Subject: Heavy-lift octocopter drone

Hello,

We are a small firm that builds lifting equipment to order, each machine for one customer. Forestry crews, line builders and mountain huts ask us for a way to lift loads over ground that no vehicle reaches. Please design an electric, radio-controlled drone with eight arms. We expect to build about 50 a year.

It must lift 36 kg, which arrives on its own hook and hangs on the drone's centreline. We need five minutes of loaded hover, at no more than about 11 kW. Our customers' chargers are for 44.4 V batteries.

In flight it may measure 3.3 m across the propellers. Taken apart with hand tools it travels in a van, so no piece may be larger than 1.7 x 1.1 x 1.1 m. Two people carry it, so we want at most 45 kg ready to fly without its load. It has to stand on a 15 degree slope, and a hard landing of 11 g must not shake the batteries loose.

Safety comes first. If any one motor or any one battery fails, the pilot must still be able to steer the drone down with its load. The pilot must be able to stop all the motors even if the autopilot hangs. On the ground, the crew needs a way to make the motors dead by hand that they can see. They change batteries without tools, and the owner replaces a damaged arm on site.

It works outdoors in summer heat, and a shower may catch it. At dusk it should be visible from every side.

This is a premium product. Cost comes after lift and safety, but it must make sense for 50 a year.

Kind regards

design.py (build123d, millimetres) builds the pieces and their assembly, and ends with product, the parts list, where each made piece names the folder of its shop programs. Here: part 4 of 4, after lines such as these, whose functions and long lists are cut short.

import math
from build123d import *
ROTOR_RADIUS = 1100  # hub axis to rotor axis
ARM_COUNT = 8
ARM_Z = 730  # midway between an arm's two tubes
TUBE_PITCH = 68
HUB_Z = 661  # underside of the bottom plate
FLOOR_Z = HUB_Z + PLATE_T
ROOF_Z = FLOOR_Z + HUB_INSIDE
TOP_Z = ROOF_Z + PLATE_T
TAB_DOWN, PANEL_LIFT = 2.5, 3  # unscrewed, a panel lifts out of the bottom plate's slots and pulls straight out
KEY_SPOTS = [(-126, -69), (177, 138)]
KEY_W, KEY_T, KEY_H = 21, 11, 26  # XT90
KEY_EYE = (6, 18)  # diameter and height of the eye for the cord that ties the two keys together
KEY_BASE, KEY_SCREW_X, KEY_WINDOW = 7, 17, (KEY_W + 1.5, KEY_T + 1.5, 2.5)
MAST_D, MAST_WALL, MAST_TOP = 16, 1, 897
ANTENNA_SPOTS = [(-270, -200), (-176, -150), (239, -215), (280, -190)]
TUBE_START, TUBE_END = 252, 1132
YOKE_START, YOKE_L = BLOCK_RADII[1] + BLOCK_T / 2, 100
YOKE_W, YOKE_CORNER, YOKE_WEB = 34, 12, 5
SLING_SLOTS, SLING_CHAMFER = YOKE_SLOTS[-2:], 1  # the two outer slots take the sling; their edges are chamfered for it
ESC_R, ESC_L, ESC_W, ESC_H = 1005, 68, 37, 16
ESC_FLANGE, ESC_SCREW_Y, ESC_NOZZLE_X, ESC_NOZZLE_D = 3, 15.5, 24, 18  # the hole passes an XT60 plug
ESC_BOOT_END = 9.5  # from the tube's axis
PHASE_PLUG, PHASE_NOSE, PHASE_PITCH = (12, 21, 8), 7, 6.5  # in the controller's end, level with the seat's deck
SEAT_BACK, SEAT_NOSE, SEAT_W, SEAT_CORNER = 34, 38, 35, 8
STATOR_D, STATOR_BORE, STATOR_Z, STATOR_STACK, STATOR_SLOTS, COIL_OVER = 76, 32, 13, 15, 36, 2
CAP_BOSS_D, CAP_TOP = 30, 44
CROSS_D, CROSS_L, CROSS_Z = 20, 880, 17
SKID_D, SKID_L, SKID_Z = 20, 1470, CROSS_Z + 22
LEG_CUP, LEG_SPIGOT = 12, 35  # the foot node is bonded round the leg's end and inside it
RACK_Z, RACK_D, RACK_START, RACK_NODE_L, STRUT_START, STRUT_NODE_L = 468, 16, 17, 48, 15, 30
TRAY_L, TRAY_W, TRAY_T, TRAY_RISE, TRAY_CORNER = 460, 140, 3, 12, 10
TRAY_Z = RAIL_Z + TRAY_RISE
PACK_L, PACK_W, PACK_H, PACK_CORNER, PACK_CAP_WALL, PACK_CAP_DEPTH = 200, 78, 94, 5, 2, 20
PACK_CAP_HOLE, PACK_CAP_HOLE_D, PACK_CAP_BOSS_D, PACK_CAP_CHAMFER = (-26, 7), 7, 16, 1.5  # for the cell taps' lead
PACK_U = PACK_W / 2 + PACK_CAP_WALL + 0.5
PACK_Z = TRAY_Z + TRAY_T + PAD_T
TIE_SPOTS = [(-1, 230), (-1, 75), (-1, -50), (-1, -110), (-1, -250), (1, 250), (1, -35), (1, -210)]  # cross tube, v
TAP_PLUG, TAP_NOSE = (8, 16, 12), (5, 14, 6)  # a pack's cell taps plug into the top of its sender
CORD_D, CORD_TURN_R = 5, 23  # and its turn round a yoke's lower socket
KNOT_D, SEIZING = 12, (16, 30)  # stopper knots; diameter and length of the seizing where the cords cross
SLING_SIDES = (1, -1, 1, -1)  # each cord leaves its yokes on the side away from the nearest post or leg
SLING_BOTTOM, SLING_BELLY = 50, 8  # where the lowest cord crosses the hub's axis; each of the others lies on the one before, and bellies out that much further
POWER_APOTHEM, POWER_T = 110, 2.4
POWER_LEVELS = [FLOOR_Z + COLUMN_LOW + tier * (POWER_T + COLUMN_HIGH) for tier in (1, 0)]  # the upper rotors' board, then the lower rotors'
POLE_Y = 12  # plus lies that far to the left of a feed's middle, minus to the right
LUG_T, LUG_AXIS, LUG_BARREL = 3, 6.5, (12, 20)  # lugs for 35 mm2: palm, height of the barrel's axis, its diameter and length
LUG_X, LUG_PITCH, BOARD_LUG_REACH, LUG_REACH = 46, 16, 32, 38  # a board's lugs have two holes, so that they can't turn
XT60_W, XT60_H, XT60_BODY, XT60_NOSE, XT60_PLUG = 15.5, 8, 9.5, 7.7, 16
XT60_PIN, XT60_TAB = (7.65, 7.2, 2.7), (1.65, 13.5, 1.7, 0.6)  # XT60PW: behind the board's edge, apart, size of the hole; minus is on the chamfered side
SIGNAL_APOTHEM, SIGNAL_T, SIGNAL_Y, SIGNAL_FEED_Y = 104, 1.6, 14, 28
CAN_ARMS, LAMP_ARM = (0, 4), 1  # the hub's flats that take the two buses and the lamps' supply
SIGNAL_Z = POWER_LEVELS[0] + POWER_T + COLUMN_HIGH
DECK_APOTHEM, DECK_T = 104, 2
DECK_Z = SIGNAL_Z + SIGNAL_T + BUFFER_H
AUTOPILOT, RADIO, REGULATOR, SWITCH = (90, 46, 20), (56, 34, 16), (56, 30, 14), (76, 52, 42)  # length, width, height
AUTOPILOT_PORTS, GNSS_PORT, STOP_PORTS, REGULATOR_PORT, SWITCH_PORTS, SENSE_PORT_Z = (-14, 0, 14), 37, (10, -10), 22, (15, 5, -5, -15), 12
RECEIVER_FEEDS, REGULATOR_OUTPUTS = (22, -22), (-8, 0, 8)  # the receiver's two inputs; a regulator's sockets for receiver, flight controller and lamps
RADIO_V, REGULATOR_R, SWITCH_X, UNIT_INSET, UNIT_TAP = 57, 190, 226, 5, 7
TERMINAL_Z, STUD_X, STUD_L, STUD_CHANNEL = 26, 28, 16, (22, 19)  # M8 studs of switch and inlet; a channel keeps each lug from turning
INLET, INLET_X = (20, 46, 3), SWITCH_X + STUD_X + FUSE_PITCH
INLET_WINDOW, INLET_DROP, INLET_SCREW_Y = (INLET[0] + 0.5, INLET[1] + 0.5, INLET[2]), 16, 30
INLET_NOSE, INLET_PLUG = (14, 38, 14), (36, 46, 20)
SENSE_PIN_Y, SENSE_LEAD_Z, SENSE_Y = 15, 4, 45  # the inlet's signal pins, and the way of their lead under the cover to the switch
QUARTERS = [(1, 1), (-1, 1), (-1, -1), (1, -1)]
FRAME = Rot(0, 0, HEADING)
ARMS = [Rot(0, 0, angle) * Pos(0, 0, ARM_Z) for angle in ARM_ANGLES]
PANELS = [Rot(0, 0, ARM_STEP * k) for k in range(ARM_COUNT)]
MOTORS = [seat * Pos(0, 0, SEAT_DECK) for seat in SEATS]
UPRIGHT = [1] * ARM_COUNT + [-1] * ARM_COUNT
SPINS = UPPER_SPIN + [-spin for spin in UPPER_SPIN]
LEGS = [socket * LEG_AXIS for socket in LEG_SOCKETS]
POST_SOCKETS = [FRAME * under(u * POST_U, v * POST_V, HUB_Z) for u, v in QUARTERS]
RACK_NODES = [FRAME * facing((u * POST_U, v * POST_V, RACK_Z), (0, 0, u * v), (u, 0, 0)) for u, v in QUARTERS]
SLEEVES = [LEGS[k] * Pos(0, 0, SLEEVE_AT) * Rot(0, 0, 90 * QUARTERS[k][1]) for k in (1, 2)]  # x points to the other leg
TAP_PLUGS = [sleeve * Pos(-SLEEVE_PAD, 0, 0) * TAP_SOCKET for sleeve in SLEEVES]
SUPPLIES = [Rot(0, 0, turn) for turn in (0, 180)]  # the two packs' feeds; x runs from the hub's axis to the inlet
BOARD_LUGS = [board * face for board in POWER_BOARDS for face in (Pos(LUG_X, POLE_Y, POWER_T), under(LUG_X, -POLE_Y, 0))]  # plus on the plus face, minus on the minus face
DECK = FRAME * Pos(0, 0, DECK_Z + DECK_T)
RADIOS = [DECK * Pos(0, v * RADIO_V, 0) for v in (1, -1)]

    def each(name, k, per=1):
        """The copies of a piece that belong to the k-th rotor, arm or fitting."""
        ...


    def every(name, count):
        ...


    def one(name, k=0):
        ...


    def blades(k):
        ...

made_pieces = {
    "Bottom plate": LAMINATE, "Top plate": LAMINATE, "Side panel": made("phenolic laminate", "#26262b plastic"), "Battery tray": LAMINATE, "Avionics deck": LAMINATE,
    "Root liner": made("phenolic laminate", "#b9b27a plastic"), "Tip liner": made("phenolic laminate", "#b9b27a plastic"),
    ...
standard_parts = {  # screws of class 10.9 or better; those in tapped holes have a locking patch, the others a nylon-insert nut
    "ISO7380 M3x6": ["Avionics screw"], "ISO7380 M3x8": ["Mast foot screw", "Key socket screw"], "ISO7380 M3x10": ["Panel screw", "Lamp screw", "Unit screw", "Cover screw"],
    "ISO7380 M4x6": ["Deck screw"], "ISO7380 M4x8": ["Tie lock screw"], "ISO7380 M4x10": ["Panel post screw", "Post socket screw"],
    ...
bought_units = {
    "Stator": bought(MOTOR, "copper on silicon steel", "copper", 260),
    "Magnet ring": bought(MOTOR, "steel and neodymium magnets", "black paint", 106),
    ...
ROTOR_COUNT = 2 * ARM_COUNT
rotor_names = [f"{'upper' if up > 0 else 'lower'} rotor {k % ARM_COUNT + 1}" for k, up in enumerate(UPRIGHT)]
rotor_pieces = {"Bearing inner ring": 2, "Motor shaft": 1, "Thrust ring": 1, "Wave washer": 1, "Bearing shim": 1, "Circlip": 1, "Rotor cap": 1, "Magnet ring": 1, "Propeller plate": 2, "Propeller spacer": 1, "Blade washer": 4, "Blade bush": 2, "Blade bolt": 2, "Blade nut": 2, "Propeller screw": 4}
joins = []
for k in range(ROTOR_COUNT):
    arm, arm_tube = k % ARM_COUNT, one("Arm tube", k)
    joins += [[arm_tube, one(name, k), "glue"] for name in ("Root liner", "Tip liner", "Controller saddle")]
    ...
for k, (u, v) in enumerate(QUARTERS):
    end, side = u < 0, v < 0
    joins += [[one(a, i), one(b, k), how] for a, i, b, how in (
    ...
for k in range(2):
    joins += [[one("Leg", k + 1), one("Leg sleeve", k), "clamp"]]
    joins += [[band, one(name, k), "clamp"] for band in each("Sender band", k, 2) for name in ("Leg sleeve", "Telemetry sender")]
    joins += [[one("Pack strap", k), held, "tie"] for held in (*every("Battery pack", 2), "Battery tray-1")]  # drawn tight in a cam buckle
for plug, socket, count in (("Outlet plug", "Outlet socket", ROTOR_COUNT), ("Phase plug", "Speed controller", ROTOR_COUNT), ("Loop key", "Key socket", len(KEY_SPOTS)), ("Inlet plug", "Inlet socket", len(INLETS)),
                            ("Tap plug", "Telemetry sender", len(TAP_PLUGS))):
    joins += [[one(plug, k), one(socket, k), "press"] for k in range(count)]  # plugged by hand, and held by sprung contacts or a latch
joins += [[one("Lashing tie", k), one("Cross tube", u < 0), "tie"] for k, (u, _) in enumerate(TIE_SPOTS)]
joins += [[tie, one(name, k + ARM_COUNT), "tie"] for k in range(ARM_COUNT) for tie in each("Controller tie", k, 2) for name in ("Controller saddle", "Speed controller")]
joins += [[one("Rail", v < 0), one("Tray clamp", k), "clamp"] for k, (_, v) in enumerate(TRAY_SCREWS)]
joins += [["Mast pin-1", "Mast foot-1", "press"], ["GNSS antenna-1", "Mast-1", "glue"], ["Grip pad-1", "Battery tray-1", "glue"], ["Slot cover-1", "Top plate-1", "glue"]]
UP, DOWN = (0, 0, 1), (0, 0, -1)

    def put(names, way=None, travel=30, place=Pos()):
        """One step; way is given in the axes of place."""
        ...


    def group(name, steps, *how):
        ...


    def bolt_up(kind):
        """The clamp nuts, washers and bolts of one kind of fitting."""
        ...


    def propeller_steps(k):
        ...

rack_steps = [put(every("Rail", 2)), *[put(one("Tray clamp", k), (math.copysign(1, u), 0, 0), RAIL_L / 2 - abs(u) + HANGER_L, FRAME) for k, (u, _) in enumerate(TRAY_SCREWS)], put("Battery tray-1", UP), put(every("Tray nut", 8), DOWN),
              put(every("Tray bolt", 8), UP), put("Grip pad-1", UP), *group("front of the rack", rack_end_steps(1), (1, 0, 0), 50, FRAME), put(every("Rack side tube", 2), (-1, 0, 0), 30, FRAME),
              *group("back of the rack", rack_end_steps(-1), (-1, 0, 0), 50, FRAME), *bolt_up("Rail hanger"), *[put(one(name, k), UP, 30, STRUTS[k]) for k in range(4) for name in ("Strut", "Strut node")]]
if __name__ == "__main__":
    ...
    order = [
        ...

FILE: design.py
        *[step for k, at in enumerate(PANELS) for step in ({"put": [one("Side panel", k)], "path": [[0, 0, (TAB_DOWN + PANEL_LIFT) / 2], list((at * Pos(80, 0, 0)).position)]}, put(each("Panel screw", k, 2), (1, 0, 0), 15, at))],
        put(every("Post", 4), DOWN), *group("rack", rack_steps, DOWN, RACK_Z),
        *[put(one(name, k), (0, s, 0), travel, node) for k, node in enumerate(RACK_NODES) for name, s, travel in (("Rack nut", -1, 15), ("Rack washer", 1, 10), ("Rack bolt", 1, 45))],
        *bolt_up("Rack node"), *[put(one("Leg", k), UP, 230, LEGS[k]) for k in range(4)], *bolt_up("Strut node"),
        *[put(one(name, k), (0, s, 0), travel, at) for k, at in enumerate(LEGS + POST_SOCKETS) for name, s, travel in (("Cross bolt", 1, 40), ("Cross bolt nut", -1, 15))],
        *[put(one("Leg sleeve", k), UP, 370, SLEEVES[k]) for k in range(2)], *bolt_up("Leg sleeve"), *[put(one("Telemetry sender", k), (-1, 0, 0), 15, SLEEVES[k]) for k in range(2)],
        {"put": every("Sender band", 4), "in_place": "tied"}, put(every("Post tee", 4), DOWN), *[put(one("Foot node", k), UP, LEG_SPIGOT + 10, LEGS[k]) for k in range(4)],
        *[step for k in range(2) for step in group(f"floor rod {k + 1}", [put(one("Floor rod", k)), *[put(one("Rod clip", 2 * k + j), (u, 0, 0), 50, FRAME) for j, u in enumerate((1, -1))]], DOWN)],
        put(every("Cross tube", 2), (0, 1, 0), CROSS_L, FRAME), put(every("Skid", 2), (1, 0, 0), SKID_L, FRAME), *bolt_up("Post tee"), *bolt_up("Foot node"), *bolt_up("Rod clip"),
        *[put(one(name, k), way, 25, FRAME) for k, (u, v) in enumerate(QUARTERS) for name, way in (("Tube cap", (0, v, 0)), ("Skid plug", (u, 0, 0)), ("Rail plug", (u, 0, 0)))],
        {"put": every("Lashing tie", len(TIE_SPOTS)), "in_place": "tied"},
        *[step for k in range(2) for step in ({"group": f"pack {k + 1}", "steps": [put(one("Battery pack", k)), *[put(one("Pack cap", 2 * k + j), (0, v, 0), 30, FRAME) for j, v in enumerate((1, -1))]]},
                                              {"put": [f"@pack {k + 1}"], "path": [[0, 0, 20], list((FRAME * Pos(0, 600, 0)).position)]})],
        {"put": every("Pack strap", 2), "in_place": "tied"}, *[step for k in range(ROTOR_COUNT) for step in propeller_steps(k)],
        *[put(one("Tap plug", k), UP, 10, plug) for k, plug in enumerate(TAP_PLUGS)], put(every("Inlet plug", 2), DOWN, 20), put(every("Loop key", 2), UP, 15)]

    # ------------------------------------------------------------ cables
    def lead(d, finish, points, place=Pos(), bend=3.5):
        """A lead along straight runs between points, whose corners bend at that many diameters."""
        spots = [(place * Pos(point)).position for point in points]
        ways = [(b - a).normalized() for a, b in zip(spots, spots[1:])]
        through = [(spots[0], ways[0])]
        for corner, before, after in zip(spots[1:], ways, ways[1:]):
            turn = math.radians(before.get_angle(after))
            reach, crown = bend * d * math.tan(turn / 2), corner + (after - before).normalized() * bend * d * (1 / math.cos(turn / 2) - 1)
            through += [(corner - before * reach, before), *[(crown, (before + after).normalized())] * (turn > 1), (corner + after * reach, after)]
        through.append((spots[-1], ways[-1]))
        through = [now for now, following in zip(through, through[1:]) if (following[0] - now[0]).length > 1] + through[-1:]
        return {"d": d, "finish": finish, "through": [["frame", list(spot), list(way)] for spot, way in through]}

    def at(place, *point):
        return tuple((place * Pos(*point)).position)

    def sling(k):
        """A cord between two opposite yokes, and its two knots. From a stopper knot behind the third slot it takes a turn round the lower socket, passes the outermost slot and hangs under the rack."""
        side, belly, bottom = SLING_SIDES[k], k * SLING_BELLY, SLING_BOTTOM + k * CORD_D - ARM_Z
        (first, last), z, r = [YOKE_START + x for x in SLING_SLOTS], -TUBE_PITCH / 2, CORD_TURN_R
        turns = [(first + (last - first) * min(max(j - 2, 0), 4) / 4, math.radians(45 * j)) for j in range(11)]
        loop = [((x, side * r * math.sin(turn), z + r * math.cos(turn)), (0, side * math.cos(turn), -math.sin(turn))) for x, turn in turns]
        hang = [Vector(x, side * r * share, height) for x, share, height in ((last, 1, z), (last - 8, 1, -80), (last - 40, 1, -160), (352 + belly / 3, 1, -300), (238 + belly, 1, -490), (118 + belly, 0.6, bottom + 58), (0, 0, bottom))]
        ways = [*[(b - a).normalized() for a, b in zip(hang, hang[2:])], Vector(-1, -side * 0.1, 0).normalized()]
        knot = [(first, -side * (YOKE_WEB / 2 + out), z + r + 1) for out in (0.5, KNOT_D)]
        half = [(knot[1], (0, side, 0)), *loop, *zip(hang[1:], ways)]
        near, far = ([(Vector(at(arm, *spot)), Vector(at(arm, *way)) - arm.position) for spot, way in half] for arm in ARMS[k::4])
        cord = {"d": CORD_D, "finish": WHITE, "through": [["frame", list(spot), list(way)] for spot, way in near + [(spot, -way) for spot, way in far[-2::-1]]]}
        return [cord, *[lead(KNOT_D, WHITE, knot, arm) for arm in ARMS[k::4]]]

    # Supply rails. Two like feeds work in parallel on one bus, so that all sixteen rotors run on when a pack, plug, fuse or switch fails.
    # - 44.4 V feeds, twice, each 125 A in hover, 280 A rated, 352 A at full thrust, 440 A to speed up: a 12S pack (450 A) > a 35 mm2 pair, laid side by side for the compass's sake
    #   > keyed two-pole inlet (360 A, 700 A peak) > 350 A fuse, and the minus bar > main switch (400 A) > lugs > its power board. All M8 terminals lie under screwed covers.
    #   One feed alone carries the loaded hover with 300 A; the flight controller holds it to 450 A, which lifts 1,060 N late in the flight against 850 N of weight.
    #   A switch that is off blocks both ways, and it opens against a lasting reverse current, so that a failed pack can't drain the other.
    # - 44.4 V bus: both power boards, joined by two plus and two minus posts > sixteen 60 A fuses (2 kA breaking) > XT60 outlets (60 A) > a 4 mm2 pair in each tube > speed controller (60 A)
    #   > phase plug > three 2 mm2 leads > stator (22 A in hover, 46 A at full thrust, 58 A to speed up).
    #   In a short each switch holds its current to 900 A for 10 ms before it trips; the branch's fuse clears in 1 ms, and only that rotor stops.
    # - 44.4 V, 2 A, twice: fused auxiliary output of each main switch, live while its pack is plugged in > its own regulator.
    # - 5.2 V, 5 A, twice: each regulator > its own input of the receiver, and its own input of the flight controller, which feeds the data radio and the GNSS antenna;
    #   regulator 1 > signal hub > eight lamp boards (0.12 A each).
    # Each supply and signal lead of 3 mm or less is sheathed, with its return inside; each antenna lead is coaxial. The leads to the lid have loops, so that they are plugged in before it goes on.
    # Signals: flight controller > two CAN buses, 500 kbit/s > signal hub > one lead with both buses to each speed controller; sensor of each main switch > flight controller; receiver > flight controller;
    #   each pack's thermistor and cell alarm > the signal pins of its inlet > its main switch; each pack's cell taps > tap plug > its telemetry sender; each radio > two antennas.
    #   With its inlet plug and tap plug pulled and the straps open, a pack comes off with all its leads. The rotors have no brakes and no encoders.
    # Stop: the receiver's two switched outputs run straight to the main switches' stop inputs, so that the pilot cuts all sixteen drives without the flight controller.
    #   They are energised to stop: a dead receiver or a broken lead leaves the drives on, and the flight controller lands the aircraft.
    #   Before each flight it keeps the drives locked until the pilot's stop has cut the bus and all sixteen speed controllers have fallen silent.
    #   On the ground each loop key closes one main switch's enable input; the drives are dead with both keys out. A cord ties the keys together.
    RED, BLACK, GREY, WHITE = "red rubber", "black rubber", "grey rubber", "white plastic"
    MAIN_LEAD, TIGHT = 11, 3.05  # 35 mm2 in silicone; the tightest bend, in diameters
    nozzle, half = ESC_R + ESC_NOZZLE_X, TUBE_PITCH / 2
    signal_z, deck_z = SIGNAL_Z + SIGNAL_T + 1 - ARM_Z, DECK_Z + DECK_T
    mouth, pack_top, switch_top, regulator_top, key_z = TUBE_START - 15, PACK_Z + PACK_H, FLOOR_Z + SWITCH[2] + 2, FLOOR_Z + REGULATOR[2] + 2, ROOF_Z - 14
    port_u, port_z, radio_z, loop_z = AUTOPILOT[0] / 2 + 2, AUTOPILOT[2] / 2, RADIO[2] / 2, ROOF_Z - 10
    cables = []
    for k, up in enumerate(UPRIGHT):
        arm, outlet_z = ARMS[k % ARM_COUNT], POWER_LEVELS[up < 0] + POWER_T + XT60_H / 2 - ARM_Z
        for y, finish in ((XT60_PIN[1] / 2, RED), (-XT60_PIN[1] / 2, BLACK)):
            cables.append(lead(4.5, finish, [(nozzle, y, up * (half + ESC_BOOT_END)), (nozzle, y, up * (half - 4.5)), (mouth, y, up * (half - 4.5)), (160, y, outlet_z), (POWER_APOTHEM + XT60_PLUG, y, outlet_z)], arm, TIGHT))
        cables.append(lead(2.5, GREY, [(nozzle - 4, 0, up * (half + ESC_BOOT_END)), (nozzle - 4, 0, up * (half + 1.5)), (mouth, 0, up * (half + 1.5)), (210, 0, 26 if up > 0 else -20), (160, up * SIGNAL_Y, signal_z), (SIGNAL_APOTHEM, up * SIGNAL_Y, signal_z)], arm, TIGHT))
        cables += [lead(3.5, BLACK, [(ESC_R + ESC_L / 2 + PHASE_PLUG[0] - ROTOR_RADIUS, y, 0), (-34, y, 0), (-34, y, STATOR_Z - COIL_OVER)], MOTORS[k], TIGHT) for y in (-PHASE_PITCH, 0, PHASE_PITCH)]
    cables += [lead(2.5, BLACK, [(ROTOR_RADIUS + SEAT_NOSE, 0, half), (TUBE_END - 20, 0, half), (TUBE_END - 50, 0, half - 10), (mouth, 0, half - 10), (140, 0, signal_z), (SIGNAL_APOTHEM, 0, signal_z)], arm) for arm in ARMS]
    aux_y, key_y, sensor_y, stop_y = SWITCH_PORTS
    sensor_v, can_v, supply_v = AUTOPILOT_PORTS
    (receiver_x, controller_x, lamps_x), output_y, feed_z = REGULATOR_OUTPUTS, REGULATOR_R - REGULATOR_PORT, ROOF_Z - 5
    plug_x, plug_z, lug_z = INLET_X + INLET[0] / 2 - INLET_PLUG[0], HUB_Z - INLET_DROP - INLET_PLUG[2] / 2, FLOOR_Z + TERMINAL_Z + LUG_AXIS
    for k, rail in enumerate(SUPPLIES):  # in each feed's own axes
        for s, finish, lug in zip((1, -1), (RED, BLACK), BOARD_LUGS[2 * k:]):
            pole, barrel_z = at(FRAME, PACK_U + s * 8.5, -55, 0)[:2], at(lug, 0, 0, LUG_AXIS)[2]
            cables += [lead(MAIN_LEAD, finish, [(*pole, pack_top), (*pole, plug_z), (200, s * POLE_Y / 2, plug_z), (plug_x, s * POLE_Y / 2, plug_z)], rail, TIGHT),
                       lead(MAIN_LEAD, finish, [(x, s * POLE_Y, z) for x, z in ((SWITCH_X - STUD_X - LUG_REACH, lug_z), (148, lug_z), (121, barrel_z), (LUG_X + BOARD_LUG_REACH, barrel_z))], rail, TIGHT)]
        key, sense, sense_x = at(rail, *KEY_SPOTS[1 - k], 0)[:2], at(FRAME, PACK_U + 24, -55, 0)[:2], INLET_X - INLET[0] / 2
        low, sense_z, feed = FLOOR_Z + SENSE_LEAD_Z, FLOOR_Z + SENSE_PORT_Z, at(rail, *at(RADIOS[0], RECEIVER_FEEDS[k], 0, 0))[:2]
        cables += [lead(d, finish, points, rail) for d, finish, points in (
            (2.5, (RED, "yellow rubber")[k], [(*sense, pack_top), (*sense, plug_z), (200, SENSE_PIN_Y, plug_z), (plug_x, SENSE_PIN_Y, plug_z)]),
            (2.5, GREY, [(sense_x, SENSE_PIN_Y, low), (sense_x - 15, SENSE_PIN_Y, low), (sense_x - 15, SENSE_Y, low), (SWITCH_X, SENSE_Y, sense_z), (SWITCH_X, SWITCH[1] / 2 + 2, sense_z)]),
            (3, RED, [(SWITCH_X, aux_y, switch_top), (SWITCH_X, aux_y, 721), (150, 160, 721), (0, REGULATOR_R + REGULATOR_PORT, 721), (0, REGULATOR_R + REGULATOR_PORT, regulator_top)]),
            (3, GREY, [(SWITCH_X, key_y, switch_top), (SWITCH_X, key_y, ARM_Z), (205, 120, ARM_Z), (255, 220, ARM_Z), (205, 255, 745), (*key, 745), (*key, key_z)]),
            (2.5, GREY, [(SWITCH_X, sensor_y, switch_top), (SWITCH_X, sensor_y, 745), (125, 20, 745), at(DECK, port_u + 30, sensor_v, port_z), at(DECK, port_u, sensor_v, port_z)]),
            (3, RED, [(controller_x, output_y, regulator_top), (controller_x, output_y, deck_z + port_z), at(DECK, port_u + 30, supply_v, port_z), at(DECK, port_u, supply_v, port_z)]),
            (2.5, RED, [(receiver_x, output_y, regulator_top), (receiver_x, output_y, feed_z), (*feed, feed_z), (*feed, deck_z + RADIO[2] + 2)]),
            (2.5, GREY, [at(DECK, port_u, can_v, port_z), at(DECK, 135, can_v, port_z), at(ARMS[0], 125, SIGNAL_FEED_Y, signal_z), at(ARMS[0], SIGNAL_APOTHEM, SIGNAL_FEED_Y, signal_z)]))]
        stop = [at(DECK, STOP_PORTS[k], RADIO_V + RADIO[1] / 2 + 2, radio_z), at(DECK, STOP_PORTS[k], 110, radio_z)]
        cables.append(lead(2.5, GREY, [*stop, *[(-20, 95, loop_z)] * (k == 0), at(rail, SWITCH_X, stop_y, loop_z), at(rail, SWITCH_X, stop_y, switch_top)]))
    cables += [
        lead(3, RED, [(lamps_x, output_y, regulator_top), (lamps_x, output_y, signal_z + ARM_Z), *[at(ARMS[LAMP_ARM], r, SIGNAL_FEED_Y, signal_z) for r in (130, SIGNAL_APOTHEM)]]),
        lead(3, BLACK, [at(DECK, GNSS_PORT, AUTOPILOT[1] / 2 + 2, radio_z), at(DECK, GNSS_PORT, 200, radio_z), at(DECK, -GNSS_PORT, 200, loop_z - deck_z), (0, 0, loop_z), (0, 0, MAST_TOP - 12)], bend=TIGHT),
        *[lead(2.5, GREY, [(0, s * (AUTOPILOT[1] / 2 + 2), radio_z), (0, s * (RADIO_V - RADIO[1] / 2 - 2), radio_z)], DECK) for s in (1, -1)],
        *[lead(2.5, BLACK, [at(DECK, *start, radio_z), at(DECK, *turn, radio_z), (*spot, deck_z + radio_z), (*spot, FLOOR_Z + 6)]) for start, turn, spot in zip(
            [(-RADIO[0] / 2, RADIO_V + 6), (-RADIO[0] / 2, RADIO_V - 6), (12, -RADIO_V - RADIO[1] / 2), (22, -RADIO_V - RADIO[1] / 2)], [(-120, RADIO_V + 6), (-120, RADIO_V - 6), (12, -130), (22, -130)], ANTENNA_SPOTS)],
        lead(6, RED, [*[at(FRAME, PACK_U + PACK_CAP_HOLE[0], v, PACK_Z + PACK_H / 2 + PACK_CAP_HOLE[1]) for v in (-PACK_L / 2, -140)], at(FRAME, -160, -372, 486), at(TAP_PLUGS[1], -12, 0, 75), at(TAP_PLUGS[1], 0, 0, 35), at(TAP_PLUGS[1], 0, 0, TAP_PLUG[2])]),
        lead(3, BLACK, [at(FRAME, -2 * PACK_U + 2.5, 45, 550), at(FRAME, -100, 50, 548), at(FRAME, -110, 110, 490), at(FRAME, -160, 374, 484), at(TAP_PLUGS[0], -8, 0, 60), at(TAP_PLUGS[0], 0, 0, 30), at(TAP_PLUGS[0], 0, 0, TAP_PLUG[2])]),
        *[part for k in range(len(SLING_SIDES)) for part in sling(k)],  # the four are cut to one length and seized together where they cross; taut, they touch nothing but their yokes
        lead(SEIZING[0], WHITE, [(0, 0, SLING_BOTTOM + 1.5 * CORD_D + s * SEIZING[1] / 2) for s in (-1, 1)])]
    # the loop keys' cord passes through both eyes, clear of the mast, and ends in a stopper knot behind each key
    (near_x, near_y), (far_x, far_y) = KEY_SPOTS
    eye_z = TOP_Z + KEY_BASE + KEY_EYE[1]
    key_knots = [[(x, y + s * (KEY_T / 2 + out), eye_z) for out in (0.5, KNOT_D)] for (x, y), s in zip(KEY_SPOTS, (-1, 1))]
    cables += [lead(CORD_D, WHITE, [key_knots[0][1], (near_x, near_y + 18, eye_z), (far_x, far_y - 18, eye_z), key_knots[1][1]]), *[lead(KNOT_D, WHITE, knot) for knot in key_knots]]

    # A rotor lifts 60 N at 2,570 rpm and 2.1 N m, and 118 N at 3,600 rpm and 4.1 N m. The sixteen, less the coaxial loss, lift 1,640 N on fresh packs and 1,350 N on half-spent ones: 1.9 and 1.6 times the take-off weight.
    PAYLOAD, FULL_THRUST, PACKS_AT_11_G = 36, 118, 690

    product = {
        "name": "Heavy-lift coaxial octocopter",
        "yearly": 50,
        "pieces": {**{name: {"folder": name.lower().replace(" ", "_"), **how} for name, how in made_pieces.items()},
                   **{name: {"bought": part} for part, names in standard_parts.items() for name in names}, **bought_units},
        "bodies": {"frame": ["Bottom plate-1"], **{name: [copy for piece, per in rotor_pieces.items() for copy in each(piece, k, per)] + blades(k) for k, name in enumerate(rotor_names)}},
        "joins": joins,
        "joints": [{"name": name, "type": "hinge", "on": "frame", "moves": name, "at": list(at(motor, 0, 0, STATOR_Z)), "axis": [0, 0, spin]} for name, motor, spin in zip(rotor_names, MOTORS, SPINS)],
        "drives": [{"joint": name, "by": [one("Stator", k), one("Magnet ring", k)], "rated": 3.3, "peak": 5.2, "speed": 21600, "brake": False} for k, name in enumerate(rotor_names)],
        "tools": [{"on": "Root yoke-1", "at": [0, 0, 40], "payload_kg": PAYLOAD}],  # the load's own hook takes the sling's four cords at their seizing, and so hangs on all eight yokes
        "balances": True,  # it flies
        "carries": [{"on": every("Root yoke", ARM_COUNT), "newtons": round(PAYLOAD * 9.81)}],
        "cables": cables,
        "order": order,
        "show": [{"move": dict.fromkeys(rotor_names, 360), "seconds": 2}, {"light": True, "seconds": 0.5}, {"move": dict.fromkeys(rotor_names, 2520), "seconds": 4, "steady": True}],
        "spec": {"grams": 42400, "volts": 44.4, "watts": 11000,
                 "loads": [{"on": "Rotor cap-1", "newtons": FULL_THRUST, "way": list(UP), "at": list(at(MOTORS[0], 0, 0, CAP_TOP))},
                           {"on": "Battery tray-1", "newtons": PACKS_AT_11_G, "way": list(DOWN), "at": [0, 0, TRAY_Z + TRAY_T]}]},
    }
